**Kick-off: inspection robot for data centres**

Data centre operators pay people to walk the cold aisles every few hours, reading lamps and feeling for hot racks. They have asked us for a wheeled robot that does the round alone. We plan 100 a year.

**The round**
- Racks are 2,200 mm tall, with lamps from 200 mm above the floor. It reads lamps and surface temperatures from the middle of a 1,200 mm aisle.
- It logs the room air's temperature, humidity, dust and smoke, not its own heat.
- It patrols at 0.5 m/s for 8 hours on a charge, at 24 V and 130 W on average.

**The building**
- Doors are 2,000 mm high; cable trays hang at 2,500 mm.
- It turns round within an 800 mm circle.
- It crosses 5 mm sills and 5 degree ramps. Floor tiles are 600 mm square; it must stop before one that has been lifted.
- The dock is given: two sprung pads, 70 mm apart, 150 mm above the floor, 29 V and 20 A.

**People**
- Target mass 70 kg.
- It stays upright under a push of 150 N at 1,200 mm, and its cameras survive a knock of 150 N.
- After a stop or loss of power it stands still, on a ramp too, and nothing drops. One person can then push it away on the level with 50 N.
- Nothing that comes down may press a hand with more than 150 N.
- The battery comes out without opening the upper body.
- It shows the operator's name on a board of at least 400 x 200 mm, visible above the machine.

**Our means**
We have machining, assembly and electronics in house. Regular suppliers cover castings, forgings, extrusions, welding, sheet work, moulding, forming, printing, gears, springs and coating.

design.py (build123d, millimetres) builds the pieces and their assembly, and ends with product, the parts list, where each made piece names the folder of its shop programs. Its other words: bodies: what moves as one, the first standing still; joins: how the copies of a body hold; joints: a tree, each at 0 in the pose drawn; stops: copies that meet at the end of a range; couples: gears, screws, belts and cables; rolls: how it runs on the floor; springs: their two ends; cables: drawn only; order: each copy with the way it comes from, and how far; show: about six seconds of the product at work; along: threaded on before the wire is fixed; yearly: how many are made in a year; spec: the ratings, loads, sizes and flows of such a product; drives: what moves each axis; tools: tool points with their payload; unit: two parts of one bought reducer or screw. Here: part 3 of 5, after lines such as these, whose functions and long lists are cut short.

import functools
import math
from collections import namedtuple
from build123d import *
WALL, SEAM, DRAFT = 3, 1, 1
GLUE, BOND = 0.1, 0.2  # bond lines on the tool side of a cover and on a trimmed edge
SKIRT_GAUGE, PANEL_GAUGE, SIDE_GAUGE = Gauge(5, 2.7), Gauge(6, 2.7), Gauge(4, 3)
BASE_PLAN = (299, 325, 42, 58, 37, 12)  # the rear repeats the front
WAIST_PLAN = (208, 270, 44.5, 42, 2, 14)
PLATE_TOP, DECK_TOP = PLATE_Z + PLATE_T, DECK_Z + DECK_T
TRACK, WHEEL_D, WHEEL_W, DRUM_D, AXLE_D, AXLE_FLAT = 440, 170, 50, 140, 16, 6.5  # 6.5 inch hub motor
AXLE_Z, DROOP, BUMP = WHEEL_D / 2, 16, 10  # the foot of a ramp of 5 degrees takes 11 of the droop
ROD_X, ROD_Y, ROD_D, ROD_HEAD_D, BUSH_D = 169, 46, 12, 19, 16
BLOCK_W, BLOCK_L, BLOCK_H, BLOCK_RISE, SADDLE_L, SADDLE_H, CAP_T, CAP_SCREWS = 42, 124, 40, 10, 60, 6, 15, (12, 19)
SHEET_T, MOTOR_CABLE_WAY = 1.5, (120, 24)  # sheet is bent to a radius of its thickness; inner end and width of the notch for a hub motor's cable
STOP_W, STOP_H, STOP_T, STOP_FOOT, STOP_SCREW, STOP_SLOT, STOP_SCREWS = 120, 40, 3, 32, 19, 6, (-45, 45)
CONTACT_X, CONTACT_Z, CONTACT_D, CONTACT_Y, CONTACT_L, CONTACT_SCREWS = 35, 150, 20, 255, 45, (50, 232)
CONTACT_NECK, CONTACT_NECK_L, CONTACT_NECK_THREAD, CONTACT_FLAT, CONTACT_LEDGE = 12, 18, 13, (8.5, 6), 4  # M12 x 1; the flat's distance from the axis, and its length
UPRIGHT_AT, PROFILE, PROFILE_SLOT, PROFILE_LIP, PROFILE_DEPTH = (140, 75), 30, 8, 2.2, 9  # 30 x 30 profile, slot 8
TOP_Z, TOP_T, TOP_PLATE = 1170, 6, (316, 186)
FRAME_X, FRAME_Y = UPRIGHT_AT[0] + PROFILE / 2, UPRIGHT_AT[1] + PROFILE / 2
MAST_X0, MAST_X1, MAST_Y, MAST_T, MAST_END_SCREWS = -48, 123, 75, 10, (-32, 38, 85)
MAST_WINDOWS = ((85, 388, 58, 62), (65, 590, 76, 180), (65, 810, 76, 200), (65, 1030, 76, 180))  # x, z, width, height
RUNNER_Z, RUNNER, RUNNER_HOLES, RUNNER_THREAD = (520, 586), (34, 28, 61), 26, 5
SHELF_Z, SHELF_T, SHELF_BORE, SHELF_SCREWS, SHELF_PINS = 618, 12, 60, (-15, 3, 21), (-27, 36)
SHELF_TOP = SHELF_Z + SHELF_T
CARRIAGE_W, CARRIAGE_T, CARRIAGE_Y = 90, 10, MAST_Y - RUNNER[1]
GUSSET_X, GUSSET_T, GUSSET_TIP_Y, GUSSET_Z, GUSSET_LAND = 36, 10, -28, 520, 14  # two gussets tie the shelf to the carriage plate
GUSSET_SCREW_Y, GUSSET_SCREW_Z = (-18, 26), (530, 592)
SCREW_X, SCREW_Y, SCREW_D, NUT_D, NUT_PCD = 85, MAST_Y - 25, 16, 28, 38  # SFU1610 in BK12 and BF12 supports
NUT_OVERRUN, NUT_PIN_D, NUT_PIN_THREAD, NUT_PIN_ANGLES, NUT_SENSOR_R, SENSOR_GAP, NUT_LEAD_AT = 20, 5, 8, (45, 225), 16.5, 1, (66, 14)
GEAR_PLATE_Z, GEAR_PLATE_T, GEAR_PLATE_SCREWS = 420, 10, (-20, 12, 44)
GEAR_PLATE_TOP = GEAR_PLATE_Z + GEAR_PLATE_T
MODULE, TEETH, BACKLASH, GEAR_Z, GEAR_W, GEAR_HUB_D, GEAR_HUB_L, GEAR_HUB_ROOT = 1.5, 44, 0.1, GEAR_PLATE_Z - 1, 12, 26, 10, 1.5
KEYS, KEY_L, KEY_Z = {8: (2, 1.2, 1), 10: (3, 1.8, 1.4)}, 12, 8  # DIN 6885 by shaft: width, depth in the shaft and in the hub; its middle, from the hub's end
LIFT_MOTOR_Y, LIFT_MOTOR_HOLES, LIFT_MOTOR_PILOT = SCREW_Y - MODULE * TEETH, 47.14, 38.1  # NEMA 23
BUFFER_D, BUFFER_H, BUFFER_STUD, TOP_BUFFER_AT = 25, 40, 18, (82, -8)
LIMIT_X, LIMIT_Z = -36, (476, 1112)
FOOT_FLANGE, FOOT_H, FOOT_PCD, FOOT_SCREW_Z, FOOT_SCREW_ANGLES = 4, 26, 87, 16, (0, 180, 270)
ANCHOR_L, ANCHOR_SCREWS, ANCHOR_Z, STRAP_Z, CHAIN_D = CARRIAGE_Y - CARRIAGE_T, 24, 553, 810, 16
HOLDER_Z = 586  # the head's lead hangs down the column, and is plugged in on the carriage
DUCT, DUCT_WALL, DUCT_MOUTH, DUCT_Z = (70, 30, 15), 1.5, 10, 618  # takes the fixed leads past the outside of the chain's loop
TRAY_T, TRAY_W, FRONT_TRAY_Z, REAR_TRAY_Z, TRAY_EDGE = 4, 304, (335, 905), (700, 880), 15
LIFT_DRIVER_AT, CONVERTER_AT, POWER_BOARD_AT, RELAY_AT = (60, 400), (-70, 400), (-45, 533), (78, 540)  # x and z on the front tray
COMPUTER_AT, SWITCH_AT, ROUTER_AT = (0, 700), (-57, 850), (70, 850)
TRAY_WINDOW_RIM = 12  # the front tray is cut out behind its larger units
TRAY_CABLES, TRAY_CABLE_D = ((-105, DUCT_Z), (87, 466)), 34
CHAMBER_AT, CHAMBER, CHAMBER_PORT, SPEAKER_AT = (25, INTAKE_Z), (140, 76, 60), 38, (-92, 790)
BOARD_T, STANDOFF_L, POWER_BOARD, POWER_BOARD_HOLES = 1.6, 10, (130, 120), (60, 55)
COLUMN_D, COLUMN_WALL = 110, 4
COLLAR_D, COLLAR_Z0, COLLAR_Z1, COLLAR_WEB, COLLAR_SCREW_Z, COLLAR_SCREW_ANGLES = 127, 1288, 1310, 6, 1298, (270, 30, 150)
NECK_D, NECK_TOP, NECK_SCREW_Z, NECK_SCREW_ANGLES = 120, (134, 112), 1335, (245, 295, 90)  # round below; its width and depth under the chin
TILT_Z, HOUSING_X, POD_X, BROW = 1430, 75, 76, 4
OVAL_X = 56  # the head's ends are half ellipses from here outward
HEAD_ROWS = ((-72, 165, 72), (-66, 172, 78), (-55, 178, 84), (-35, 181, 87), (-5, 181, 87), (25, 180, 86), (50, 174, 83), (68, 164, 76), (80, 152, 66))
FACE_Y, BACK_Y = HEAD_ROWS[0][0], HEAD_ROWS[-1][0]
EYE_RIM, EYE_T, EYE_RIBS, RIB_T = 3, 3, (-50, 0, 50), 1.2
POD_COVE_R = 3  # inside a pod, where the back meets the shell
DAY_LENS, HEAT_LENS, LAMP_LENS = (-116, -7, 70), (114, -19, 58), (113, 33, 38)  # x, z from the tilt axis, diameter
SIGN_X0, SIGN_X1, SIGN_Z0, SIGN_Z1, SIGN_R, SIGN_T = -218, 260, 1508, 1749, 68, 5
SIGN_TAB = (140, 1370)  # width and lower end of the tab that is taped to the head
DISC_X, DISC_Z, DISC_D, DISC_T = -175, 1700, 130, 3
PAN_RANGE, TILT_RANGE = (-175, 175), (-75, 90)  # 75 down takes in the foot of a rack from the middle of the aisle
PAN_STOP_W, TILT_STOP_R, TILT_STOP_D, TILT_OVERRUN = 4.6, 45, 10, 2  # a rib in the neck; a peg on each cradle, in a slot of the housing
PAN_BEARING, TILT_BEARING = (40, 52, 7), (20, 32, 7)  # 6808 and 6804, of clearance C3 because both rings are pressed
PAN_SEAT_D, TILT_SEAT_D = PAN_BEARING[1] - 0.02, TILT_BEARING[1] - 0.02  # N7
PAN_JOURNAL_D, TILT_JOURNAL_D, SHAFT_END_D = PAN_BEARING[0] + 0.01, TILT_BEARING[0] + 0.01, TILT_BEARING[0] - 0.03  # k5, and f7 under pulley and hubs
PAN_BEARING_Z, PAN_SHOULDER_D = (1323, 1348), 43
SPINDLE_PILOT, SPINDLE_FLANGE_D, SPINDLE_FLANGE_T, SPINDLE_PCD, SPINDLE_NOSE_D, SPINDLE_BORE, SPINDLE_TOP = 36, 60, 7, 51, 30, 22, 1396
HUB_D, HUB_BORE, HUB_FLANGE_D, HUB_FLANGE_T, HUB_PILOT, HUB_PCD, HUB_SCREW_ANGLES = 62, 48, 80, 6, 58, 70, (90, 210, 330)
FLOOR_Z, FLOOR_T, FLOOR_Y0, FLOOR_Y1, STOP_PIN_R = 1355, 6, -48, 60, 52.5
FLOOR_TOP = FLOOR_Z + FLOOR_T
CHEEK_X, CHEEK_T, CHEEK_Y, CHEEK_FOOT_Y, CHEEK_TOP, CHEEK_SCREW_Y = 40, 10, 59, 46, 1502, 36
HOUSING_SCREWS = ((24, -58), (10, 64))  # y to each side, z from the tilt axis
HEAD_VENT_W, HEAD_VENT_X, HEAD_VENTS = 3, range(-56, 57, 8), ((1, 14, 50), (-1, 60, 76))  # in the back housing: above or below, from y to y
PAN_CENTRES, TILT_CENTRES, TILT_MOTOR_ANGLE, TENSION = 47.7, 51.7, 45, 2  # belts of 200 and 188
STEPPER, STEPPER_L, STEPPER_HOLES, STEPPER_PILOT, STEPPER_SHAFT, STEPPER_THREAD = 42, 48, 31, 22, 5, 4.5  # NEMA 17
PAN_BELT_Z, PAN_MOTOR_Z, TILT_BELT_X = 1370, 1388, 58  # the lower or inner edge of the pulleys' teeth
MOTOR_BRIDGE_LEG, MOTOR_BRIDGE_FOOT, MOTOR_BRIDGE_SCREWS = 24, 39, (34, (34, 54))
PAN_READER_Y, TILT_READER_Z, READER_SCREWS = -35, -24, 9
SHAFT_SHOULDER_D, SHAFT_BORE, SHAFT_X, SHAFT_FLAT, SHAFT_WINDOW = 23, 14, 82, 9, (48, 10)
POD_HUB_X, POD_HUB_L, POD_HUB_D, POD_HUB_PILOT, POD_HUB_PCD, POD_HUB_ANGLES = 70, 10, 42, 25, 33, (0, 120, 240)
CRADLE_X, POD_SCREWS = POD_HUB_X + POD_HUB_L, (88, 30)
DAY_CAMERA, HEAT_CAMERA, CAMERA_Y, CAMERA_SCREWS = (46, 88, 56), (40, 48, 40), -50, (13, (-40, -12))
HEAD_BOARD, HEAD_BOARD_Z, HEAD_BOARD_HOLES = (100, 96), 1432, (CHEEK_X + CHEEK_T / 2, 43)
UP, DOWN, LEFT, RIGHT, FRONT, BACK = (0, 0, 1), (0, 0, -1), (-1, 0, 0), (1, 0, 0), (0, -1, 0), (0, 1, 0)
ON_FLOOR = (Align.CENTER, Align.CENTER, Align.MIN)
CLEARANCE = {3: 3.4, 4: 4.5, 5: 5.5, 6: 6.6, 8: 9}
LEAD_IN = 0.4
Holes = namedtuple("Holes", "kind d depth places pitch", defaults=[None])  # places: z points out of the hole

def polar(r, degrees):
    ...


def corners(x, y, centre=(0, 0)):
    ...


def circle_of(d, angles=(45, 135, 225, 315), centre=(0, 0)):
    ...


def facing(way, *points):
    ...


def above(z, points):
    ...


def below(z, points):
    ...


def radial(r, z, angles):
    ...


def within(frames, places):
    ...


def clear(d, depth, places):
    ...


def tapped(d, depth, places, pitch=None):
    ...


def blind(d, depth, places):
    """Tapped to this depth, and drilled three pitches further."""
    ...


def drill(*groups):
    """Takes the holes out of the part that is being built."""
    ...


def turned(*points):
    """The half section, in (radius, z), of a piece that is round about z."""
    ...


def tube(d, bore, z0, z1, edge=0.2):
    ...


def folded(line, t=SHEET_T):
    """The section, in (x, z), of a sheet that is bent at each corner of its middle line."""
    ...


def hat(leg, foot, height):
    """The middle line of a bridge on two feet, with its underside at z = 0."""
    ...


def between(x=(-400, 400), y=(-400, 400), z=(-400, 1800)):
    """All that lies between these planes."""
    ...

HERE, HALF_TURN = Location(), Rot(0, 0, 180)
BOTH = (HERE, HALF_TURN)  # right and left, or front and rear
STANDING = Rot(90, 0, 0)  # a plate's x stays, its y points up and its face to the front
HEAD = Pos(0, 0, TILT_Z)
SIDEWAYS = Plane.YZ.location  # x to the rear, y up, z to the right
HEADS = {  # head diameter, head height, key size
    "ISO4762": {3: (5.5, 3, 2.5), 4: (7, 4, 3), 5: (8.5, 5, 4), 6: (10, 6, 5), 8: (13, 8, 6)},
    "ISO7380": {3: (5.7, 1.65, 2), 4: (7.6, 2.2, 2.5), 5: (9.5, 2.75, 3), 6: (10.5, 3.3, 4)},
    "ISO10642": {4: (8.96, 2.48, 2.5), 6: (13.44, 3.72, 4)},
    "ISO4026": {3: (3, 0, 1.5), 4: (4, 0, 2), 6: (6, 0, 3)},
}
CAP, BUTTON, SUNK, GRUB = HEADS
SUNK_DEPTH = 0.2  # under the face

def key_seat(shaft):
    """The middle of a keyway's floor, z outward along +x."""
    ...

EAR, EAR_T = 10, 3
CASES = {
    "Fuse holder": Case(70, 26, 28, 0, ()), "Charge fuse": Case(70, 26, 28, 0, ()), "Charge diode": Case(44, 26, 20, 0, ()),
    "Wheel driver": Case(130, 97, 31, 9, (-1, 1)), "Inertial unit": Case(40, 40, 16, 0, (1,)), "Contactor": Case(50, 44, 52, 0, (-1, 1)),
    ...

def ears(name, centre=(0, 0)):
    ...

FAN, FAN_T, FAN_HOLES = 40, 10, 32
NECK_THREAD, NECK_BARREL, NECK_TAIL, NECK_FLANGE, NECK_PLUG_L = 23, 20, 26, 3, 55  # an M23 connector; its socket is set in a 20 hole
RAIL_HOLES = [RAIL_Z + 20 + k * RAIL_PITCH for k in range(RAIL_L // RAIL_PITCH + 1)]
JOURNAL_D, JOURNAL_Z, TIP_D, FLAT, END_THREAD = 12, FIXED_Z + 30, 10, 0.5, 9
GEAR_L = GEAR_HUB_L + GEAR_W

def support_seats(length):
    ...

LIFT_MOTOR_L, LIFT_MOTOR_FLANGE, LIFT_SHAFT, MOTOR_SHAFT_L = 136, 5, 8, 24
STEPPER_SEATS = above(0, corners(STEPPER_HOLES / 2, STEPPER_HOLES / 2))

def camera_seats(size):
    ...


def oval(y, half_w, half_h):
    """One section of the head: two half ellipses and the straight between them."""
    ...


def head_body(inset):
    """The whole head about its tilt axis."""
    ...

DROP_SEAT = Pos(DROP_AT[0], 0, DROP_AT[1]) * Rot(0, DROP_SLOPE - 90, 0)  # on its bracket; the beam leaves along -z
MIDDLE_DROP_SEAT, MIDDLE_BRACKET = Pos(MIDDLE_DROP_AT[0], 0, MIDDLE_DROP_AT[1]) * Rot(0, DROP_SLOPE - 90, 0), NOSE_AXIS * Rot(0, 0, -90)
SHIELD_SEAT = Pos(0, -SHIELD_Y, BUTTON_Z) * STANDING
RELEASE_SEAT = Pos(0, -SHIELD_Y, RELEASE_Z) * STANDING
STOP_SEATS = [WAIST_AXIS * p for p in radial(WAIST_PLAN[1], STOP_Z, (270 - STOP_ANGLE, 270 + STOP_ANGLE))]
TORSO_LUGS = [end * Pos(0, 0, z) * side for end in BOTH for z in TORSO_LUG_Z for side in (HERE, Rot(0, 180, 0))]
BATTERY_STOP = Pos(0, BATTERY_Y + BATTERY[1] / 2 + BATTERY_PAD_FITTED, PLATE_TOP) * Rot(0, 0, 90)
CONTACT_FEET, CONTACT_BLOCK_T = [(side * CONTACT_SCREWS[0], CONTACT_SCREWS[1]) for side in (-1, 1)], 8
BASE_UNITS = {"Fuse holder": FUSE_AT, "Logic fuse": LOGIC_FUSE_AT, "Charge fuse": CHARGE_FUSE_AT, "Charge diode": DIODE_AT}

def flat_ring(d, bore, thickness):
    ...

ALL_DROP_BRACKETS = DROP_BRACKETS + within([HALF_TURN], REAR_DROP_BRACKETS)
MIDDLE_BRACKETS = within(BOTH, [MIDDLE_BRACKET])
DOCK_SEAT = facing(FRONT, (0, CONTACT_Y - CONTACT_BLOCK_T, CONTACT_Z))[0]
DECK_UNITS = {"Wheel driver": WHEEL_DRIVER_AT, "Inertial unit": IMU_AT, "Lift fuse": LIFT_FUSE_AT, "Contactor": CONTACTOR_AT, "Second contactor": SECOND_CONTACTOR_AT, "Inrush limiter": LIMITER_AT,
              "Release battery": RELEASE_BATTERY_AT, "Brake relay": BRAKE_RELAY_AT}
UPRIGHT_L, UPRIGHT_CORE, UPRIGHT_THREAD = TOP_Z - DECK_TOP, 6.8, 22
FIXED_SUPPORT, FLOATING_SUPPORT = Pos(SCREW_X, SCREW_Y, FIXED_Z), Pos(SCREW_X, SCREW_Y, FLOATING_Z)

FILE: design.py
SUPPORT_SEATS = within([FIXED_SUPPORT], support_seats(25)) + within([FLOATING_SUPPORT], support_seats(20))
GEAR_PLATE_MID = GEAR_PLATE_Z + GEAR_PLATE_T / 2
MAST_HOLES = [
    tapped(4, MAST_T, above(MAST_T, [(0, z) for z in RAIL_HOLES])), tapped(6, MAST_T, above(MAST_T, [(p.position.X, p.position.Z) for p in SUPPORT_SEATS])),
    tapped(8, MAST_T, above(MAST_T, [(LIMIT_X, z) for z in LIMIT_Z]), 1), clear(5, MAST_T, above(MAST_T, [(x, GEAR_PLATE_MID) for x in GEAR_PLATE_SCREWS])),
    blind(6, 14, [p for way, z in ((FRONT, DECK_TOP), (BACK, TOP_Z)) for p in facing(way, *[(x, z, MAST_T / 2) for x in MAST_END_SCREWS])]),
]


def make_mast():
    """The plate that carries rail, ball screw and gears; its y is the height."""
    with BuildPart() as part:
        with BuildSketch():
            with Locations((MAST_X0, DECK_TOP)):
                Rectangle(MAST_X1 - MAST_X0, UPRIGHT_L, align=Align.MIN)
            for x, z, width, height in MAST_WINDOWS:
                with Locations((x, z)):
                    RectangleRounded(width, height, 5, mode=Mode.SUBTRACT)
        extrude(amount=MAST_T)
        drill(*MAST_HOLES)
    return part.part


CARRIAGE = Pos(0, CARRIAGE_Y) * STANDING
CARRIAGE_MID, CARRIAGE_Z = CARRIAGE_Y - CARRIAGE_T / 2, GEAR_PLATE_TOP + BUFFER_H
RUNNER_SCREWS = above(CARRIAGE_T, [p for z in RUNNER_Z for p in corners(RUNNER_HOLES / 2, RUNNER_HOLES / 2, (0, z))])
ANCHOR_EARS = [(-ANCHOR_SCREWS, 0), (ANCHOR_SCREWS, 0)]
GUSSET_SCREWS = [(side * GUSSET_X, z) for side in (-1, 1) for z in GUSSET_SCREW_Z]
CARRIAGE_HOLES = [
    clear(4, CARRIAGE_T, RUNNER_SCREWS), clear(5, CARRIAGE_T, above(CARRIAGE_T, GUSSET_SCREWS)), tapped(4, CARRIAGE_T, within([Pos(0, ANCHOR_Z), Pos(0, HOLDER_Z)], above(CARRIAGE_T, ANCHOR_EARS))),
    blind(5, 11, facing(BACK, *[(x, SHELF_Z, CARRIAGE_T / 2) for x in SHELF_SCREWS])), Holes("socket", 4.1, 9, facing(BACK, *[(x, SHELF_Z, CARRIAGE_T / 2) for x in SHELF_PINS])),
]


def make_carriage_plate():
    with BuildPart() as part:
        with BuildSketch():
            with Locations((0, CARRIAGE_Z)):
                Rectangle(CARRIAGE_W, SHELF_Z - CARRIAGE_Z, align=(Align.CENTER, Align.MIN))
        extrude(amount=CARRIAGE_T)
        drill(*CARRIAGE_HOLES)
    return part.part


GUSSETS = [Pos(side * GUSSET_X - GUSSET_T / 2, 0, 0) * SIDEWAYS for side in (-1, 1)]
GUSSET_BACK = CARRIAGE_Y - CARRIAGE_T
GUSSET_HOLES = blind(5, 11, facing(BACK, *[(y, SHELF_Z, GUSSET_T / 2) for y in GUSSET_SCREW_Y]) + facing(RIGHT, *[(GUSSET_BACK, z, GUSSET_T / 2) for z in GUSSET_SCREW_Z]))


@functools.cache
def make_gusset():
    """Its x points to the rear and its y up. A knock of 150 N on the raised head puts 1 kN on a screw."""
    with BuildPart() as part:
        with BuildSketch():
            Polygon((GUSSET_BACK, GUSSET_Z), (GUSSET_BACK, SHELF_Z), (GUSSET_TIP_Y, SHELF_Z), (GUSSET_TIP_Y, SHELF_Z - GUSSET_LAND), (GUSSET_BACK - GUSSET_LAND, GUSSET_Z), align=None)
        extrude(amount=GUSSET_T)
        drill(GUSSET_HOLES)
    return part.part


SHELF_SUNK, SHELF_SUNK_D = 5.5, 10
SHELF_SEATS = [(x, CARRIAGE_MID) for x in SHELF_SCREWS] + [(side * GUSSET_X, y) for side in (-1, 1) for y in GUSSET_SCREW_Y]
SHELF_PIN_SEATS, FOOT_SCREWS = [(x, CARRIAGE_MID) for x in SHELF_PINS], circle_of(FOOT_PCD, (20, 160, 225, 315))
NUT_PINS, NUT_SENSOR_AT = circle_of(NUT_PCD, NUT_PIN_ANGLES, (SCREW_X, SCREW_Y)), (SCREW_X, SCREW_Y - NUT_SENSOR_R)
SHELF_HOLES = [
    Holes("through", SCREW_D + 2, SHELF_T, above(0, [(SCREW_X, SCREW_Y)])), Holes("through", 9, SHELF_T, above(0, [NUT_LEAD_AT])),
    tapped(5, SHELF_T, above(0, FOOT_SCREWS)), tapped(4, SHELF_T, above(0, NUT_PINS)), tapped(8, SHELF_T, above(0, [NUT_SENSOR_AT]), 1), Holes("reamed", 4, SHELF_T, above(0, SHELF_PIN_SEATS)),
]


def make_shelf():
    """Carries the column, and lies on the ball nut; its top is at z = 0."""
    r, reach = COLUMN_D / 2, NUT_PCD / 2 + 3
    with BuildPart() as part:
        with BuildSketch() as outline:
            with BuildLine():
                arc = CenterArc((0, 0), r, 90, 210)
                Polyline(arc @ 1, (SCREW_X + reach, TOP_BUFFER_AT[1] - BUFFER_D / 2), (SCREW_X + reach, SCREW_Y + reach), (SCREW_X - reach, SCREW_Y + reach), (SCREW_X - 2 * reach, r), arc @ 0)
            make_face()
            fillet(outline.vertices().filter_by_position(Axis.X, r / 2 + 1, 2 * SCREW_X), 10)
        extrude(amount=SHELF_T, dir=DOWN)
        CounterSinkHole(SHELF_BORE / 2, SHELF_BORE / 2 + LEAD_IN, counter_sink_angle=90)
        with Locations(*SHELF_SEATS):
            CounterBoreHole(CLEARANCE[5] / 2, SHELF_SUNK_D / 2, SHELF_SUNK)
        drill(*SHELF_HOLES)
    return part.part


GEAR_PLATE_EDGE_HOLES = blind(5, 12, facing(BACK, *[(x, MAST_Y, -GEAR_PLATE_T / 2) for x in GEAR_PLATE_SCREWS]))
LIFT_MOTOR_SCREWS = corners(LIFT_MOTOR_HOLES / 2, LIFT_MOTOR_HOLES / 2, (SCREW_X, LIFT_MOTOR_Y))
GEAR_PLATE_BORE = 16


def make_gear_plate():
    """Carries the lift motor and the lower buffer; its top is at z = 0."""
    reach, left = 33, GEAR_PLATE_SCREWS[0] - 12
    with BuildPart() as part:
        with BuildSketch() as outline:
            Polygon((left, MAST_Y), (left, CARRIAGE_MID - BUFFER_D / 2), (SCREW_X - reach, LIFT_MOTOR_Y - reach), (SCREW_X + reach, LIFT_MOTOR_Y - reach), (SCREW_X + reach, MAST_Y), align=None)
            fillet(outline.vertices().sort_by(Axis.Y)[:3], 8)
        extrude(amount=GEAR_PLATE_T, dir=DOWN)
        for y, d in ((LIFT_MOTOR_Y, LIFT_MOTOR_PILOT), (SCREW_Y, GEAR_PLATE_BORE)):
            with Locations((SCREW_X, y)):
                CounterSinkHole(d / 2, d / 2 + LEAD_IN, counter_sink_angle=90)
        drill(tapped(4, GEAR_PLATE_T, above(0, LIFT_MOTOR_SCREWS)), tapped(6, GEAR_PLATE_T, above(0, [(0, CARRIAGE_MID)])), GEAR_PLATE_EDGE_HOLES)
    return part.part


GEAR_TIP_D = MODULE * (TEETH + 2)
GEAR_HOLES = tapped(4, GEAR_HUB_D / 2, radial(GEAR_HUB_D / 2, GEAR_HUB_L / 2, (0,)))


@functools.cache
def gear_teeth():
    """Involute teeth of 20 degrees."""
    pitch_r, root_r = MODULE * TEETH / 2, MODULE * (TEETH / 2 - 1.25)
    base_r = polar(pitch_r, 20)[0]
    roll = lambda r: math.degrees(math.tan(a := math.acos(base_r / r)) - a)
    half = lambda r: 90 / TEETH - math.degrees(BACKLASH / 2 / pitch_r) + roll(pitch_r) - roll(r)
    radii = (root_r, pitch_r - MODULE / 4, GEAR_TIP_D / 2)
    with BuildSketch() as teeth:
        with BuildLine():
            for k in range(TEETH):
                mid, step = k * 360 / TEETH, 360 / TEETH
                up, down = [ThreePointArc(*[polar(r, mid + side * half(r)) for r in radii]) for side in (-1, 1)]
                Line(up @ 1, down @ 1)
                Line(down @ 0, polar(root_r, mid + step - half(root_r)))
        make_face()
    return teeth.sketch


def make_gear(bore):
    with BuildPart() as part:
        extrude(Pos(0, 0, GEAR_HUB_L) * gear_teeth(), amount=GEAR_W, dir=UP)
        revolve(turned((0, 0), (GEAR_HUB_D / 2 - LEAD_IN, 0), (GEAR_HUB_D / 2, LEAD_IN), (GEAR_HUB_D / 2, GEAR_HUB_L - GEAR_HUB_ROOT),
                       (GEAR_HUB_D / 2 + GEAR_HUB_ROOT, GEAR_HUB_L), (0, GEAR_HUB_L)), Axis.Z)
        Hole(bore / 2)
        width, _, depth = KEYS[bore]
        add(between(x=(0, bore / 2 + depth), y=(-width / 2, width / 2)), mode=Mode.SUBTRACT)
        drill(GEAR_HOLES)
    return part.part


def make_motor_gear():
    return make_gear(LIFT_SHAFT)


def make_screw_gear():
    return make_gear(TIP_D)


COLUMN_BORE = COLUMN_D - 2 * COLUMN_WALL
COLUMN_SOCKET, COLUMN_SPIGOT = COLUMN_BORE + 1, COLUMN_D - 1  # the tube's ends are turned to size
FOOT_SPIGOT, FOOT_PILOT, FOOT_PILOT_L, FOOT_BORE = COLUMN_SOCKET - 0.1, SHELF_BORE - 0.06, 3, 52
FOOT_SEATS = above(FOOT_H, FOOT_SCREWS)
FOOT_HOLES = [clear(5, FOOT_H, FOOT_SEATS), blind(4, 9, radial(FOOT_SPIGOT / 2, FOOT_SCREW_Z, FOOT_SCREW_ANGLES))]


def make_column_foot():
    r, spigot, pilot, bore = COLUMN_D / 2, FOOT_SPIGOT / 2, FOOT_PILOT / 2, FOOT_BORE / 2
    with BuildPart() as part:
        revolve(turned((bore, -FOOT_PILOT_L), (pilot - LEAD_IN, -FOOT_PILOT_L), (pilot, LEAD_IN - FOOT_PILOT_L), (pilot, 0), (r, 0), (r, FOOT_FLANGE), (spigot, FOOT_FLANGE),
                       (spigot, FOOT_H - 1), (spigot - 1, FOOT_H), (bore + 1, FOOT_H), (bore, FOOT_H - 1)), Axis.Z)
        drill(*FOOT_HOLES)
    return part.part


COLUMN_Z0, COLUMN_Z1 = SHELF_TOP + FOOT_FLANGE, COLLAR_Z1 - COLLAR_WEB
COLUMN_SEATS = radial(COLUMN_D / 2, SHELF_TOP + FOOT_SCREW_Z, FOOT_SCREW_ANGLES)
COLUMN_HOLES = [clear(4, 2 * COLUMN_WALL, COLUMN_SEATS), tapped(4, 2 * COLUMN_WALL, radial(COLUMN_SPIGOT / 2, COLLAR_SCREW_Z, COLLAR_SCREW_ANGLES))]


def make_column():
    r, bore, socket, spigot, step = COLUMN_D / 2, COLUMN_BORE / 2, COLUMN_SOCKET / 2, COLUMN_SPIGOT / 2, COLLAR_Z0 - 0.5
    with BuildPart() as part:
        revolve(turned((socket + LEAD_IN, COLUMN_Z0), (r, COLUMN_Z0), (r, step), (spigot, step), (spigot, COLUMN_Z1 - LEAD_IN), (spigot - LEAD_IN, COLUMN_Z1), (bore, COLUMN_Z1),
                       (bore, COLUMN_Z0 + FOOT_H), (socket, COLUMN_Z0 + FOOT_H), (socket, COLUMN_Z0 + LEAD_IN)), Axis.Z)
        drill(*COLUMN_HOLES)
    return part.part


ANCHOR_T, ANCHOR_H = 6, 18
STRAP, DUCT_STRAP = STRAPS = [Pos(-FRAME_X, 0, z) * SIDEWAYS for z in (STRAP_Z, DUCT_Z)]
ANCHORS, HOLDER = [STRAP, Pos(0, ANCHOR_L, ANCHOR_Z) * STANDING], Pos(0, ANCHOR_L, HOLDER_Z) * STANDING
NECK_SOCKET = Pos(0, 0, HOLDER_Z + ANCHOR_H / 2)


def eye_on_stalk(d):
    """Holds something round that runs along y."""
    with BuildPart() as part:
        with BuildSketch(Plane.XZ):
            with Locations((0, ANCHOR_L)):
                Circle(d / 2 + 5)
            Rectangle(d + 10, ANCHOR_L, align=(Align.CENTER, Align.MIN))
            Rectangle(2 * ANCHOR_SCREWS + 12, ANCHOR_T, align=(Align.CENTER, Align.MIN))
            with Locations((0, ANCHOR_L)):
                Circle(d / 2 + 0.3, mode=Mode.SUBTRACT)
        extrude(amount=ANCHOR_H / 2, both=True)
        drill(clear(4, ANCHOR_T, above(ANCHOR_T, ANCHOR_EARS)))
    return part.part


@functools.cache
def make_chain_anchor():
    """Holds one end of the cable chain."""
    with BuildPart() as part:
        add(eye_on_stalk(CHAIN_D))
        for z in ((ANCHOR_L, ANCHOR_L + CHAIN_D), (ANCHOR_L - CHAIN_D, ANCHOR_L - CHAIN_D + 2)):  # for the tie that takes the pull
            add(between(y=(-2.5, 2.5), z=z), mode=Mode.SUBTRACT)
    return part.part


def make_socket_holder():
    return eye_on_stalk(NECK_BARREL)


# The trays lie on the uprights with their working face at z = 0.
FRONT_TRAY = Pos(0, -FRAME_Y - TRAY_T) * STANDING
REAR_TRAY = HALF_TURN * FRONT_TRAY
FRONT_UNITS = {"Lift driver": LIFT_DRIVER_AT, "Converter": CONVERTER_AT, "Safety relay": RELAY_AT, "Computer": COMPUTER_AT, "Network switch": SWITCH_AT, "Router": ROUTER_AT}
REAR_UNITS = {"Air sensor": CHAMBER_AT, "Speaker": SPEAKER_AT}
FRONT_EARS, REAR_EARS = [[p for name, at in units.items() for p in ears(name, at)] for units in (FRONT_UNITS, REAR_UNITS)]
FRONT_TRAY_SCREWS, REAR_TRAY_SCREWS = [[(side * UPRIGHT_AT[0], z) for z in (z0 + TRAY_EDGE, z1 - TRAY_EDGE) for side in (-1, 1)] for z0, z1 in (FRONT_TRAY_Z, REAR_TRAY_Z)]
STRAP_SCREWS = [(-UPRIGHT_AT[1], 0), (UPRIGHT_AT[1], 0)]
CHAMBER_EARS, CHAMBER_WALL = corners(CHAMBER[0] / 2 - 12, CHAMBER[1] / 2 + 5), 2
AIR_D, SEAL_D, SEAL_T, SEAL_GAP = 30, 54, 5, 3.6  # the rear panel squeezes the seal by 28%
SNOUT_X, SNOUT_TOP = -CHAMBER_AT[0], WAIST_PLAN[0] - PANEL_GAUGE.wall - SEAL_GAP - FRAME_Y - TRAY_T
STANDOFFS = corners(*POWER_BOARD_HOLES, POWER_BOARD_AT)
FRONT_TRAY_HOLES = [tapped(4, TRAY_T, above(0, FRONT_EARS)), tapped(3, TRAY_T, above(0, STANDOFFS)), clear(4, TRAY_T, above(0, FRONT_TRAY_SCREWS))]
REAR_TRAY_HOLES = [tapped(4, TRAY_T, above(0, REAR_EARS) + within([Pos(CHAMBER_AT)], above(0, CHAMBER_EARS))), clear(4, TRAY_T, above(0, REAR_TRAY_SCREWS))]
STRAP_HOLES = [tapped(4, TRAY_T, above(0, ANCHOR_EARS)), clear(4, TRAY_T, above(0, STRAP_SCREWS))]

AIR_CABLE_AT, AIR_CABLE_D = (CHAMBER_AT[0] + 50, CHAMBER_AT[1] + 10), 10


def tray(width, z0, z1, holes, cable_ways=(), cable_d=TRAY_CABLE_D, windows=()):
    with BuildPart() as part:
        with BuildSketch():
            with Locations((0, (z0 + z1) / 2)):
                RectangleRounded(width, z1 - z0, 6)
            for at in cable_ways:
                with Locations(at):
                    Circle(cable_d / 2, mode=Mode.SUBTRACT)
            for at, size in windows:
                with Locations(at):
                    RectangleRounded(*[side - 2 * TRAY_WINDOW_RIM for side in size], 6, mode=Mode.SUBTRACT)
        extrude(amount=-TRAY_T)
        drill(*holes)
    return part.part


def make_front_tray():
    windows = [(POWER_BOARD_AT, POWER_BOARD)] + [(FRONT_UNITS[name], CASES[name][:2]) for name in ("Computer", "Network switch", "Router")]
    return tray(TRAY_W, *FRONT_TRAY_Z, FRONT_TRAY_HOLES, TRAY_CABLES, windows=windows)


def make_rear_tray():
    return tray(TRAY_W, *REAR_TRAY_Z, REAR_TRAY_HOLES, [AIR_CABLE_AT], AIR_CABLE_D)


@functools.cache
def make_chain_strap():
    return tray(2 * FRAME_Y - 4, -TRAY_EDGE, TRAY_EDGE, STRAP_HOLES)


FAN_SEATS = above(CHAMBER[2], corners(FAN_HOLES / 2, FAN_HOLES / 2, (CHAMBER_PORT, 0)))


def behind_panel(gap):
    """All that keeps this far from the rear panel's inside, as seen from the air chamber."""
    r = WAIST_PLAN[1] - PANEL_GAUGE.wall
    return Solid.make_cylinder(r - gap, CHAMBER[0], Plane((SNOUT_X, -CHAMBER[0] / 2, SNOUT_TOP + SEAL_GAP - r), z_dir=BACK))


def make_air_chamber():
    """Room air comes in by the snout, passes the sensor and leaves by the fan."""
    length, width, height = CHAMBER
    with BuildPart() as part:
        with BuildSketch():
            RectangleRounded(length, width, 6)
        extrude(amount=height)
        with BuildSketch():
            with Locations(*CHAMBER_EARS):
                RectangleRounded(14, 14, 3)
        extrude(amount=EAR_T)
        with BuildSketch():
            RectangleRounded(length - 2 * CHAMBER_WALL, width - 2 * CHAMBER_WALL, 4)
        extrude(amount=height - CHAMBER_WALL, mode=Mode.SUBTRACT)
        with Locations((SNOUT_X, 0, height)):
            Cylinder(AIR_D / 2 + CHAMBER_WALL, SNOUT_TOP - height, align=ON_FLOOR)
        with Locations((SNOUT_X, 0, SNOUT_TOP - 4)):
            Cylinder(SEAL_D / 2, SEAL_T, align=ON_FLOOR)
        add(behind_panel(SEAL_GAP), mode=Mode.INTERSECT)
        with Locations(*FAN_SEATS):
            Cylinder(4, 8, align=(Align.CENTER, Align.CENTER, Align.MAX))
        drill(Holes("through", AIR_D, SNOUT_TOP - height + CHAMBER_WALL, [Pos(SNOUT_X, 0, SNOUT_TOP)]), Holes("through", FAN - 2 * CHAMBER_WALL, 10, [Pos(CHAMBER_PORT, 0, height)]),
              Holes("through", 4, 8, FAN_SEATS), clear(4, EAR_T, above(EAR_T, CHAMBER_EARS)))
    return part.part


def make_snout_seal():
    """It follows the curve of the snout's end."""
    with BuildPart() as part:
        add(Pos(SNOUT_X, 0, SNOUT_TOP) * tube(SEAL_D, AIR_D, -SEAL_T, 2 * SEAL_T))
        add(behind_panel(SEAL_GAP - SEAL_T), mode=Mode.INTERSECT)
        add(behind_panel(SEAL_GAP), mode=Mode.SUBTRACT)
    return part.part


def bare_board(size, holes):
    with BuildPart() as part:
        with BuildSketch():
            RectangleRounded(*size, 2)
            with Locations(*corners(*holes)):
                Circle(1.6, mode=Mode.SUBTRACT)
        extrude(amount=BOARD_T)
    return part.part


def make_power_board():
    return bare_board(POWER_BOARD, POWER_BOARD_HOLES)


def make_head_board():
    return bare_board(HEAD_BOARD, HEAD_BOARD_HOLES)


COLLAR_BORE, COLLAR_EDGE = COLUMN_SPIGOT + 0.1, 1.5
COLLAR_SEATS = radial(COLLAR_D / 2, COLLAR_SCREW_Z, COLLAR_SCREW_ANGLES)
COLLAR_HOLES = [
    clear(4, COLLAR_WEB, above(COLLAR_Z1, circle_of(SPINDLE_PCD))), Holes("reamed", 4, COLLAR_WEB, above(COLLAR_Z1, [(0, STOP_PIN_R)])),
    Holes("countersunk", CLEARANCE[4], (COLLAR_D - COLUMN_BORE) / 2, COLLAR_SEATS),
]
SUNK_D = HEADS[SUNK][4][0] + 2 * SUNK_DEPTH


def make_collar():
    r, bore, pilot = COLLAR_D / 2, COLLAR_BORE / 2, SPINDLE_PILOT / 2
    with BuildPart() as part:
        revolve(turned((pilot, COLUMN_Z1), (bore, COLUMN_Z1), (bore, COLLAR_Z0 + 1), (bore + 1, COLLAR_Z0), (r - COLLAR_EDGE, COLLAR_Z0), (r, COLLAR_Z0 + COLLAR_EDGE),
                       (r, COLLAR_Z1 - COLLAR_EDGE), (r - COLLAR_EDGE, COLLAR_Z1), (pilot + LEAD_IN, COLLAR_Z1), (pilot, COLLAR_Z1 - LEAD_IN)), Axis.Z)
        drill(*COLLAR_HOLES)
        with Locations(*COLLAR_SEATS):
            CounterSinkHole(CLEARANCE[4] / 2, SUNK_D / 2, COLLAR_WEB, 90)
    return part.part


SPINDLE_SEAT_Z, SPINDLE_STEP_Z, SPINDLE_RELIEF = COLLAR_Z1 + SPINDLE_FLANGE_T, FLOOR_Z - 1, 0.05
SPINDLE_HOLES = tapped(4, SPINDLE_FLANGE_T, below(COLLAR_Z1, circle_of(SPINDLE_PCD)))


def make_spindle():
    """Stands on the column; the head turns about it, and the cables come up through it."""
    bore, pilot, flange, seat, nose = SPINDLE_BORE / 2, (SPINDLE_PILOT - SPINDLE_RELIEF) / 2, SPINDLE_FLANGE_D / 2, PAN_JOURNAL_D / 2, SPINDLE_NOSE_D / 2
    with BuildPart() as part:
        revolve(turned((bore, COLUMN_Z1), (pilot - LEAD_IN, COLUMN_Z1), (pilot, COLUMN_Z1 + LEAD_IN), (pilot, COLLAR_Z1), (flange, COLLAR_Z1), (flange, SPINDLE_SEAT_Z), (PAN_SHOULDER_D / 2, SPINDLE_SEAT_Z),
                       (PAN_SHOULDER_D / 2, PAN_BEARING_Z[0]), (seat, PAN_BEARING_Z[0]), (seat, SPINDLE_STEP_Z - LEAD_IN), (seat - LEAD_IN, SPINDLE_STEP_Z), (nose, SPINDLE_STEP_Z),
                       (nose, SPINDLE_TOP - 1), (nose - 1, SPINDLE_TOP), (bore + 1, SPINDLE_TOP), (bore, SPINDLE_TOP - 1)), Axis.Z)
        drill(SPINDLE_HOLES)
    return part.part


SLEEVE_Z, SLEEVE_BORE = PAN_BEARING_Z[0] + PAN_BEARING[2], PAN_BEARING[0] + 0.2


def make_bearing_sleeve():
    return flat_ring(PAN_SHOULDER_D + 0.5, SLEEVE_BORE, PAN_BEARING_Z[1] - SLEEVE_Z)


HUB_Z, HUB_TOP = PAN_BEARING_Z[0] - 1, FLOOR_Z + 3
HUB_SCREWS = circle_of(HUB_PCD, HUB_SCREW_ANGLES)
HUB_HOLES = [tapped(4, HUB_FLANGE_T, above(FLOOR_Z, HUB_SCREWS)), tapped(3, 10, radial(HUB_D / 2, NECK_SCREW_Z, NECK_SCREW_ANGLES))]


def make_pan_hub():
    r, seat, bore, flange, pilot = HUB_D / 2, PAN_SEAT_D / 2, HUB_BORE / 2, HUB_FLANGE_D / 2, (HUB_PILOT - SPINDLE_RELIEF) / 2
    with BuildPart() as part:
        revolve(turned((seat + LEAD_IN, HUB_Z), (r - LEAD_IN, HUB_Z), (r, HUB_Z + LEAD_IN), (r, FLOOR_Z - HUB_FLANGE_T), (flange, FLOOR_Z - HUB_FLANGE_T), (flange, FLOOR_Z), (pilot, FLOOR_Z),
                       (pilot, HUB_TOP - LEAD_IN), (pilot - LEAD_IN, HUB_TOP), (seat + LEAD_IN, HUB_TOP), (seat, HUB_TOP - LEAD_IN), (seat, PAN_BEARING_Z[1]), (bore, PAN_BEARING_Z[1]),
                       (bore, SLEEVE_Z), (seat, SLEEVE_Z), (seat, HUB_Z + LEAD_IN)), Axis.Z)
        drill(*HUB_HOLES)
    return part.part


NECK_Z0, CHIN_Z, NECK_Z1, SPOKE_D, BOSS_D, BOSS_FLOOR, KEY_HOLE = COLLAR_Z1 + SEAM, TILT_Z - HEAD_ROWS[3][2], FLOOR_Z - 5, 13, 10, 4, 6.5
NECK_SEATS = radial(HUB_D / 2 + BOSS_FLOOR, NECK_SCREW_Z, NECK_SCREW_ANGLES)


def neck_body(inset):
    """It spreads to the sides as it rises, and draws in under the chin."""
    with BuildPart() as body:
        for t in (0, 0.25, 0.5, 0.75, 1):
            with BuildSketch(Plane.XY.offset(NECK_Z0 + (CHIN_Z - NECK_Z0) * t)):
                Ellipse(*[(NECK_D + (top - NECK_D) * t ** 2) / 2 - inset for top in NECK_TOP])
        loft()
        extrude(body.faces().sort_by(Axis.Z)[-1], amount=NECK_Z1 - CHIN_Z)
    return body.part


def make_neck():
    """Its rib meets the pin in the collar just beyond the pan range."""
    with BuildPart() as spokes:
        with Locations(*radial(0, NECK_SCREW_Z, NECK_SCREW_ANGLES)):
            Cylinder(SPOKE_D / 2, NECK_D, align=ON_FLOOR)
        for half, z in ((PAN_STOP_W / 2, NECK_Z0), (2 * PAN_STOP_W, COLLAR_Z1 + COLLAR_WEB + SEAM)):  # wider over the pin's top
            add(between(x=(-half, half), y=(-NECK_D, 4 - STOP_PIN_R), z=(z, HUB_Z + 4)))
        add(neck_body(1), mode=Mode.INTERSECT)
    with BuildPart() as part:
        add(neck_body(0))
        add(neck_body(WALL), mode=Mode.SUBTRACT)
        add(spokes.part)
        add(tube(HUB_D + 0.1, 0, NECK_Z0, NECK_Z1), mode=Mode.SUBTRACT)
        drill(clear(3, 2 * BOSS_FLOOR, NECK_SEATS), Holes("through", KEY_HOLE, NECK_D, within(NECK_SEATS, [Pos(0, 0, NECK_D)])))
    return part.part


CHEEK_MID = CHEEK_X + CHEEK_T / 2
BRIDGE_SCREWS = [(side * MOTOR_BRIDGE_SCREWS[0], y) for side in (-1, 1) for y in MOTOR_BRIDGE_SCREWS[1]]
READER_EARS = [(-READER_SCREWS, 0), (READER_SCREWS, 0)]
CHEEK_PINS = [(CHEEK_MID, 0), (-CHEEK_MID, 0)]
FLOOR_THREADS = BRIDGE_SCREWS + [(x, PAN_READER_Y) for x, _ in READER_EARS]
FLOOR_CLEAR = HUB_SCREWS + corners(CHEEK_MID, CHEEK_SCREW_Y)


def make_yoke_floor():
    """Its top is at z = 0."""
    with BuildPart() as part:
        with BuildSketch():
            with Locations((0, (FLOOR_Y0 + FLOOR_Y1) / 2)):
                RectangleRounded(2 * (CHEEK_X + CHEEK_T), FLOOR_Y1 - FLOOR_Y0, 4)
            Circle(HUB_PILOT / 2, mode=Mode.SUBTRACT)
        extrude(amount=-FLOOR_T)
        drill(tapped(3, FLOOR_T, above(0, FLOOR_THREADS)), clear(4, FLOOR_T, above(0, FLOOR_CLEAR)), Holes("reamed", 4, FLOOR_T, above(0, CHEEK_PINS)))
    return part.part


# A cheek lies about the tilt axis: x along the robot, y up, its inner face at z = 0. Both sides take the same piece.
CHEEKS = [HEAD * side * Pos(CHEEK_X, 0, 0) * SIDEWAYS for side in BOTH]
TILT_MOTOR_AT, CHEEK_BOTTOM, CHEEK_BORE = polar(TILT_CENTRES, TILT_MOTOR_ANGLE), FLOOR_TOP - TILT_Z, 28
TILT_MOTOR_SCREWS = corners(STEPPER_HOLES / 2, STEPPER_HOLES / 2, TILT_MOTOR_AT)
HOUSING_SEATS = [(side * y, z) for side in (-1, 1) for y, z in HOUSING_SCREWS]
CHEEK_THREADS = HOUSING_SEATS + [(x, TILT_READER_Z) for x, _ in READER_EARS]
BOARD_ROWS = [HEAD_BOARD_Z - TILT_Z + side * HEAD_BOARD_HOLES[1] for side in (-1, 1)]
CHEEK_EDGE_HOLES = [
    blind(4, 10, facing(FRONT, *[(x, CHEEK_BOTTOM, CHEEK_T / 2) for x in (-CHEEK_SCREW_Y, CHEEK_SCREW_Y)])), Holes("socket", 4.1, 7, facing(FRONT, (0, CHEEK_BOTTOM, CHEEK_T / 2))),
    blind(3, 8, [p for way in (LEFT, RIGHT) for p in facing(way, *[(way[0] * CHEEK_Y, y, CHEEK_T / 2) for y in BOARD_ROWS])]),
]
MOTOR_SLOT_W = 4


@functools.cache
def make_cheek():
    top, splay = CHEEK_TOP - TILT_Z, CHEEK_Y - CHEEK_FOOT_Y
    half = [(CHEEK_FOOT_Y, CHEEK_BOTTOM), (CHEEK_Y, CHEEK_BOTTOM + splay), (CHEEK_Y, top - splay), (CHEEK_FOOT_Y, top)]
    with BuildPart() as part:
        with BuildSketch():
            Polygon(*half, *[(-x, y) for x, y in half[::-1]], align=None)
            with Locations(TILT_MOTOR_AT):
                SlotCenterToCenter(TENSION, STEPPER_PILOT + 0.2, TILT_MOTOR_ANGLE, mode=Mode.SUBTRACT)
            with Locations(*TILT_MOTOR_SCREWS):
                SlotCenterToCenter(TENSION, MOTOR_SLOT_W, TILT_MOTOR_ANGLE, mode=Mode.SUBTRACT)
        extrude(amount=CHEEK_T)
        with Locations(*below(0, [(0, 0)])):
            CounterBoreHole(CHEEK_BORE / 2, TILT_SEAT_D / 2, TILT_BEARING[2])
            CounterSinkHole(CHEEK_BORE / 2, TILT_SEAT_D / 2 + LEAD_IN, counter_sink_angle=90)
        drill(tapped(3, CHEEK_T, above(CHEEK_T, CHEEK_THREADS)), *CHEEK_EDGE_HOLES)
    return part.part


MOTOR_BRIDGE = Pos(0, PAN_CENTRES, FLOOR_TOP)
MOTOR_BRIDGE_LINE, MOTOR_BRIDGE_L = hat(MOTOR_BRIDGE_LEG, MOTOR_BRIDGE_FOOT, PAN_MOTOR_Z - FLOOR_TOP), STEPPER


def make_motor_bridge():
    """The pan motor stands on it upside down; the slots in its feet tension the belt."""
    top = Pos(0, 0, PAN_MOTOR_Z - FLOOR_TOP)
    with BuildPart() as part:
        extrude(folded(MOTOR_BRIDGE_LINE), amount=MOTOR_BRIDGE_L / 2, both=True)
        with BuildSketch():
            with Locations(*[(x, y - PAN_CENTRES) for x, y in BRIDGE_SCREWS]):
                SlotCenterToCenter(TENSION, CLEARANCE[3], 90)
        extrude(amount=SHEET_T, mode=Mode.SUBTRACT)
        drill(Holes("through", STEPPER_PILOT + 0.3, SHEET_T, [top]), clear(3, SHEET_T, within([top], STEPPER_SEATS)))
    return part.part


SHAFT_FLAT_X = CHEEK_X + CHEEK_T


def make_tilt_shaft():
    """About z; the cables enter by the window on -y and leave by both ends; the set screws bear on the flats on -x."""
    bore, r, journal, shoulder = SHAFT_BORE / 2, SHAFT_END_D / 2, TILT_JOURNAL_D / 2, SHAFT_SHOULDER_D / 2
    half = [(shoulder, CHEEK_X), (journal, CHEEK_X), (journal, CHEEK_X + TILT_BEARING[2]), (r, SHAFT_FLAT_X - 1), (r, SHAFT_X - LEAD_IN), (r - LEAD_IN, SHAFT_X), (bore, SHAFT_X)]
    with BuildPart() as part:
        revolve(turned(*half, *[(x, -z) for x, z in half[::-1]]), Axis.Z)
        with BuildSketch(Plane.XZ):
            SlotOverall(*SHAFT_WINDOW, rotation=90)
        extrude(amount=shoulder, mode=Mode.SUBTRACT)
        for z in ((SHAFT_FLAT_X, SHAFT_X), (-SHAFT_X, -SHAFT_FLAT_X)):
            add(between(x=(-r, -SHAFT_FLAT), z=z), mode=Mode.SUBTRACT)
    return part.part


POD_HUBS = [HEAD * side * Pos(POD_HUB_X, 0, 0) * SIDEWAYS for side in (HERE, Rot(0, 180, 0))]
POD_HUB_BORE, POD_HUB_SCREWS = TILT_BEARING[0], circle_of(POD_HUB_PCD, POD_HUB_ANGLES)
POD_HUB_HOLES = [tapped(3, POD_HUB_L, above(POD_HUB_L, POD_HUB_SCREWS)), tapped(4, POD_HUB_D / 2, radial(POD_HUB_D / 2, POD_HUB_L / 2, (180,)))]


@functools.cache
def make_pod_hub():
    bore, r, pilot, end = POD_HUB_BORE / 2, POD_HUB_D / 2, POD_HUB_PILOT / 2, SHAFT_X - POD_HUB_X
    with BuildPart() as part:
        revolve(turned((bore + LEAD_IN, 0), (r, 0), (r, POD_HUB_L), (pilot, POD_HUB_L), (pilot, end - LEAD_IN), (pilot - LEAD_IN, end), (bore, end), (bore, LEAD_IN)), Axis.Z)
        drill(*POD_HUB_HOLES)
    return part.part


# ---------------------------------------------------------------- the head's shells, about the tilt axis
def brow(inset):
    """The crown on the middle housing's face."""
    half = HEAD_ROWS[0][2] - 3 * inset
    with BuildPart() as part:
        with BuildSketch(Plane.YZ):
            with BuildLine():
                ThreePointArc((FACE_Y + inset, -half), (FACE_Y - BROW + inset, 0), (FACE_Y + inset, half))
                Line((FACE_Y + inset, half), (FACE_Y + inset, -half))
            make_face()
        extrude(amount=HOUSING_X - inset, both=True)
        extrude(oval(FACE_Y + inset, *HEAD_ROWS[0][1:]), amount=2 * BROW, both=True, mode=Mode.INTERSECT)
    return part.part


HOUSING_BOSSES = [p for way in (RIGHT, LEFT) for p in facing(way, *[(way[0] * (CHEEK_X + CHEEK_T + BOSS_FLOOR), y, z) for y, z in HOUSING_SEATS])]

TILT_STOP_ANGLE = 90 + sum(TILT_RANGE) / 2  # in the middle of the range the peg stands over the axis, between the two halves


@functools.cache
def housing():
    with BuildPart() as part:
        add(head_body(0) & between(x=(-HOUSING_X, HOUSING_X)))
        add(brow(0))
        add(head_body(WALL) & between(x=(WALL - HOUSING_X, HOUSING_X - WALL)), mode=Mode.SUBTRACT)
        add(brow(WALL), mode=Mode.SUBTRACT)
        with Locations(*within(HOUSING_BOSSES, [Pos(0, 0, -BOSS_FLOOR)])):  # screwed to the cheeks under the pods
            Cylinder(BOSS_D / 2, HOUSING_X - CHEEK_X - CHEEK_T - 1, align=ON_FLOOR)
        drill(clear(3, BOSS_FLOOR, HOUSING_BOSSES), Holes("through", KEY_HOLE, HOUSING_X, within(HOUSING_BOSSES, [Pos(0, 0, HOUSING_X)])))
        drill(Holes("through", POD_HUB_D + 2 * SEAM, 2 * HOUSING_X, facing(RIGHT, (HOUSING_X, 0, 0))))
        with BuildSketch(Plane.XY.offset(FLOOR_TOP - TILT_Z)):
            Ellipse(*[(size + SEAM) / 2 for size in NECK_TOP])
        extrude(amount=-NECK_D, mode=Mode.SUBTRACT)
        with BuildSketch(Plane.YZ):  # the tilt stop
            swing = TILT_RANGE[1] - TILT_RANGE[0] + 2 * TILT_OVERRUN
            with BuildLine():
                path = CenterArc((0, 0), TILT_STOP_R, 90 - swing / 2, swing)
            SlotArc(path, TILT_STOP_D + SEAM)
        extrude(amount=HOUSING_X, both=True, mode=Mode.SUBTRACT)
    return part.part


def make_face_housing():
    with BuildPart() as part:
        add(housing() & between(y=(-400, -0.15)))
    return part.part


def make_back_housing():
    with BuildPart() as part:
        add(housing() & between(y=(0.15, 400)))
        for way, y0, y1 in HEAD_VENTS:  # air rises past both motors and their drivers
            with BuildSketch(Plane.XY.offset(way * (HEAD_ROWS[-1][2] - 2 * WALL))):
                with Locations(*[(x, (y0 + y1) / 2) for x in HEAD_VENT_X]):
                    SlotOverall(y1 - y0, HEAD_VENT_W, rotation=90)
            extrude(amount=way * 10 * WALL, mode=Mode.SUBTRACT)
    return part.part


def eye_outline(inset, y):
    return oval(y, HEAD_ROWS[0][1] - EYE_RIM - inset, HEAD_ROWS[0][2] - EYE_RIM - inset)


POD_BACK = Pos(POD_X, BACK_Y - 0.2) * Rot(0, 0, -DRAFT)
POD_SEATS = within([POD_BACK], facing(BACK, *[(POD_SCREWS[0] - POD_X, 0, side * POD_SCREWS[1]) for side in (-1, 1)]))
POD_HOLES = clear(3, WALL, POD_SEATS)
PODS = [HEAD, HEAD * Rot(0, 180, 0)]


def pod_body(inset):
    return head_body(inset) & POD_BACK * between(y=(-400, -inset)) & between(x=(POD_X, 400))


def pod_room(play=0):
    """The inside of a pod, with a cove round its back."""
    with BuildPart() as room:
        add(pod_body(WALL + play))
        back = room.faces().filter_by(GeomType.PLANE).sort_by(Axis.Y)[-1]
        fillet(back.edges().sort_by(Axis.X)[1:], POD_COVE_R - play)
    return room.part


def eye_rib(turn):  # the eye stops on it
    x, z = OVAL_X + polar(HEAD_ROWS[0][1] - OVAL_X, turn)[0] - 2 * EYE_RIM - 2, polar(HEAD_ROWS[0][2] - EYE_RIM, turn)[1]
    with BuildPart() as rib:
        with BuildSketch(Plane.YZ.offset(x)):
            with Locations((FACE_Y + 2 * EYE_T + BOND, z)):
                Rectangle(2 * EYE_T, RIB_T)
        extrude(amount=30, taper=-DRAFT)
    return rib.part


def pod_moulding():
    with BuildPart() as part:
        add(pod_body(0))
        add(pod_room(), mode=Mode.SUBTRACT)
        extrude(eye_outline(0, FACE_Y + EYE_T), amount=2 * EYE_T, dir=FRONT, mode=Mode.SUBTRACT)
        for turn in EYE_RIBS:
            add(eye_rib(turn) & pod_body(1))
    return part.part


@functools.cache
def make_pod():
    with BuildPart() as part:
        add(pod_moulding())
        drill(POD_HOLES)
    return part.part


EYES = Pos(0, FACE_Y, TILT_Z) * STANDING


def eye_front(side, lenses):
    """Its face is at z = 0."""
    with BuildPart() as part:
        extrude(STANDING.inverse() * eye_outline(2 * GLUE, 0), amount=EYE_T, dir=DOWN)
        add(between(x=sorted((side * POD_X, side * 400))), mode=Mode.INTERSECT)
        drill(*[Holes("through", d, EYE_T, [Pos(x, z)]) for x, z, d in lenses])
    return part.part


def make_left_eye():
    return eye_front(-1, [DAY_LENS])


def make_right_eye():
    return eye_front(1, [HEAT_LENS, LAMP_LENS])


CRADLE_T, CRADLE_PLAY, GUSSET_Y = 4, 0.3, -5


def cradle(lens, camera):
    """Closes the pod's inner side, carries its camera and lets a key through to the housing's screws; built on the right."""
    x, floor, wall = abs(lens[0]), lens[1] - camera[2] / 2, CRADLE_X + WALL
    with BuildPart() as part:
        add(pod_room(CRADLE_PLAY) & between(x=(CRADLE_X, wall), y=(FACE_Y + EYE_T + CRADLE_PLAY, 400)))
        add(between(x=(CRADLE_X, x + camera[0] / 2), y=(CAMERA_Y, CAMERA_Y + camera[1]), z=(floor - CRADLE_T, floor)))
        with BuildSketch(Plane.XZ.offset(-GUSSET_Y)):
            Polygon((wall, floor - CRADLE_T), (wall, floor - 28), (x + 10, floor - CRADLE_T), align=None)
        extrude(amount=WALL / 2, both=True)
        with BuildSketch(Plane.YZ.offset(CRADLE_X)):
            with Locations(polar(TILT_STOP_R, TILT_STOP_ANGLE)):
                Circle(TILT_STOP_D / 2)
        extrude(amount=HOUSING_X - WALL - CRADLE_X)
        drill(Holes("through", KEY_HOLE, WALL, facing(RIGHT, *[(wall, y, z) for y, z in HOUSING_SEATS])))
        for seat in POD_SEATS:
            add(POD_BACK * between(x=(CRADLE_X - POD_X + 0.5, POD_SCREWS[0] - POD_X + 6), y=(-WALL - 10, -WALL), z=(seat.position.Z - 6, seat.position.Z + 6)))
        drill(Holes("through", 4, 10, within(POD_SEATS, [Pos(0, 0, -WALL)])), Holes("through", POD_HUB_PILOT + 0.4, WALL, facing(RIGHT, (wall, 0, 0))),
              clear(3, WALL, within([Pos(wall, 0, 0) * SIDEWAYS], above(0, POD_HUB_SCREWS))), clear(3, CRADLE_T, within([Pos(x, 0, lens[1] - CRADLE_T)], camera_seats(camera))))
    return part.part


def make_right_cradle():
    return cradle(HEAT_LENS, HEAT_CAMERA)


def make_left_cradle():
    with BuildPart() as part:
        add(mirror(cradle(DAY_LENS, DAY_CAMERA), Plane.YZ, mode=Mode.PRIVATE))
    return part.part


SIGN = Pos(0, BACK_Y + GLUE + SIGN_T) * STANDING


def make_sign():
    with BuildPart() as part:
        with BuildSketch():
            with Locations((SIGN_X0, SIGN_Z0)):
                RectangleRounded(SIGN_X1 - SIGN_X0, SIGN_Z1 - SIGN_Z0, SIGN_R, align=Align.MIN)
            with Locations((0, SIGN_TAB[1])):
                RectangleRounded(SIGN_TAB[0], SIGN_Z1 - SIGN_TAB[1] - SIGN_R, 15, align=(Align.CENTER, Align.MIN))
        extrude(amount=SIGN_T)
    return part.part


def make_sign_disc():
    with BuildPart() as part:
        with BuildSketch():
            Circle(DISC_D / 2)
        extrude(amount=DISC_T)
    return part.part


# ---------------------------------------------------------------- where the pieces stand
def lifted(places, by):
    return [place * Pos(0, 0, by) for place in places]


def flipped(places, by=0):
    """The far ends of holes of this depth."""
    return [place * Pos(0, 0, -by) * Rot(180, 0, 0) for place in places]


AXLE_BLOCKS = [side * Pos(ROD_X, 0, AXLE_Z) for side in BOTH]
CAP_Z = AXLE_Z - AXLE_FLAT - CAP_T
RUNNERS = [Pos(0, MAST_Y, z) for z in RUNNER_Z]
BALL_SCREW = Pos(SCREW_X, SCREW_Y)
LIFT_MOTOR = Pos(SCREW_X, LIFT_MOTOR_Y)
HALF_TOOTH = Rot(0, 0, 180 / TEETH)
UPSIDE_DOWN = Rot(180, 0, 0)
GEARS = [axis * Pos(0, 0, GEAR_Z) * UPSIDE_DOWN for axis in (BALL_SCREW, LIFT_MOTOR * HALF_TOOTH)]
GEAR_BORES = (TIP_D, LIFT_SHAFT)
KEY_SEATS = [gear * Pos(0, 0, KEY_Z) * key_seat(bore) for gear, bore in zip(GEARS, GEAR_BORES)]
GEAR_WASHERS = lifted(GEARS, GEAR_L)
DROP_SEATS = within(ALL_DROP_BRACKETS, [DROP_SEAT * Pos(0, 0, SHEET_T / 2)]) + within(MIDDLE_BRACKETS, [MIDDLE_DROP_SEAT * Pos(0, 0, SHEET_T / 2)])
BARREL_NUTS = flipped(DROP_SEATS, SHEET_T) + flipped([DOCK_SEAT], CONTACT_BLOCK_T)
DROP_NOSE, DOCK_NOSE = 20, BASE_PLAN[0] - 2 - DOCK_SEAT.position.Y
BATTERY_PAD = BATTERY_STOP * Pos(0, 0, STOP_H / 2 + STOP_T) * SIDEWAYS * Rot(0, 180, 0)
PAN_MOTOR = Pos(0, PAN_CENTRES, PAN_MOTOR_Z) * Rot(0, 0, 90) * UPSIDE_DOWN
TILT_MOTOR = CHEEKS[0] * Pos(TILT_MOTOR_AT)
MOTOR_WASHERS = within([TILT_MOTOR], lifted(STEPPER_SEATS, CHEEK_T))
MOTOR_PULLEYS = [Pos(0, PAN_CENTRES, PAN_BELT_Z) * Rot(0, 0, 90), TILT_MOTOR * Pos(0, 0, TILT_BELT_X - CHEEK_X)]
PAN_WHEEL = Pos(0, 0, PAN_BELT_Z) * Rot(0, 0, 270)
TILT_WHEEL = CHEEKS[0] * Pos(0, 0, TILT_BELT_X - CHEEK_X) * HALF_TURN
PAN_READER, TILT_READER = Pos(0, PAN_READER_Y, FLOOR_TOP), CHEEKS[1] * Pos(0, TILT_READER_Z, CHEEK_T)
HEAD_BOARD_PLACE = Pos(0, -CHEEK_Y - BOARD_T, HEAD_BOARD_Z) * Rot(-90, 0, 0)
DAY_PLACE, HEAT_PLACE = [HEAD * Pos(x, 0, z) for x, z, _ in (DAY_LENS, HEAT_LENS)]
CHAMBER_PLACE = REAR_TRAY * Pos(CHAMBER_AT)
CONTACTS = [Pos(x, CONTACT_Y, CONTACT_Z) * Rot(-90, 0, 0) for x in (-CONTACT_X, CONTACT_X)]
CABLE_EYES = [Pos(x, CONTACT_Y - CONTACT_NECK_L, CONTACT_Z) * STANDING for x in (-CONTACT_X, CONTACT_X)]
NUT_SENSOR = Pos(*NUT_SENSOR_AT, SHELF_TOP)
SWITCHES = [SHIELD_SEAT, *within([HALF_TURN], (SHIELD_SEAT, *STOP_SEATS, RELEASE_SEAT))]
SWITCH_NUTS = [p * Pos(0, 0, -PANEL_GAUGE.wall - sag) for p, sag in zip(SWITCHES, (0.2, 0.2, 0.4, 0.4, 0.2))]  # their corners bear on the hollow of shield and panel
UNITS = {**{name: Pos(*at, PLATE_TOP) for name, at in BASE_UNITS.items()}, **{name: Pos(*at, DECK_TOP) for name, at in DECK_UNITS.items()},
         **{name: FRONT_TRAY * Pos(at) for name, at in FRONT_UNITS.items()}, **{name: REAR_TRAY * Pos(at) for name, at in REAR_UNITS.items()}}
TRAY_SEATS = within([FRONT_TRAY], above(0, FRONT_TRAY_SCREWS)) + within([REAR_TRAY], above(0, REAR_TRAY_SCREWS)) + within(STRAPS, below(-TRAY_T, STRAP_SCREWS))
LUG_SEATS = within(TORSO_LUGS, facing(RIGHT, (FRAME_X, -UPRIGHT_AT[1], 0)))
SLOT_NUTS, SPACER_NUTS = [[Plane(p.position, x_dir=Plane(p).z_dir.cross(Vector(UP)), z_dir=Plane(p).z_dir).location for p in seats] for seats in (lifted(TRAY_SEATS, -TRAY_T), LUG_SEATS)]
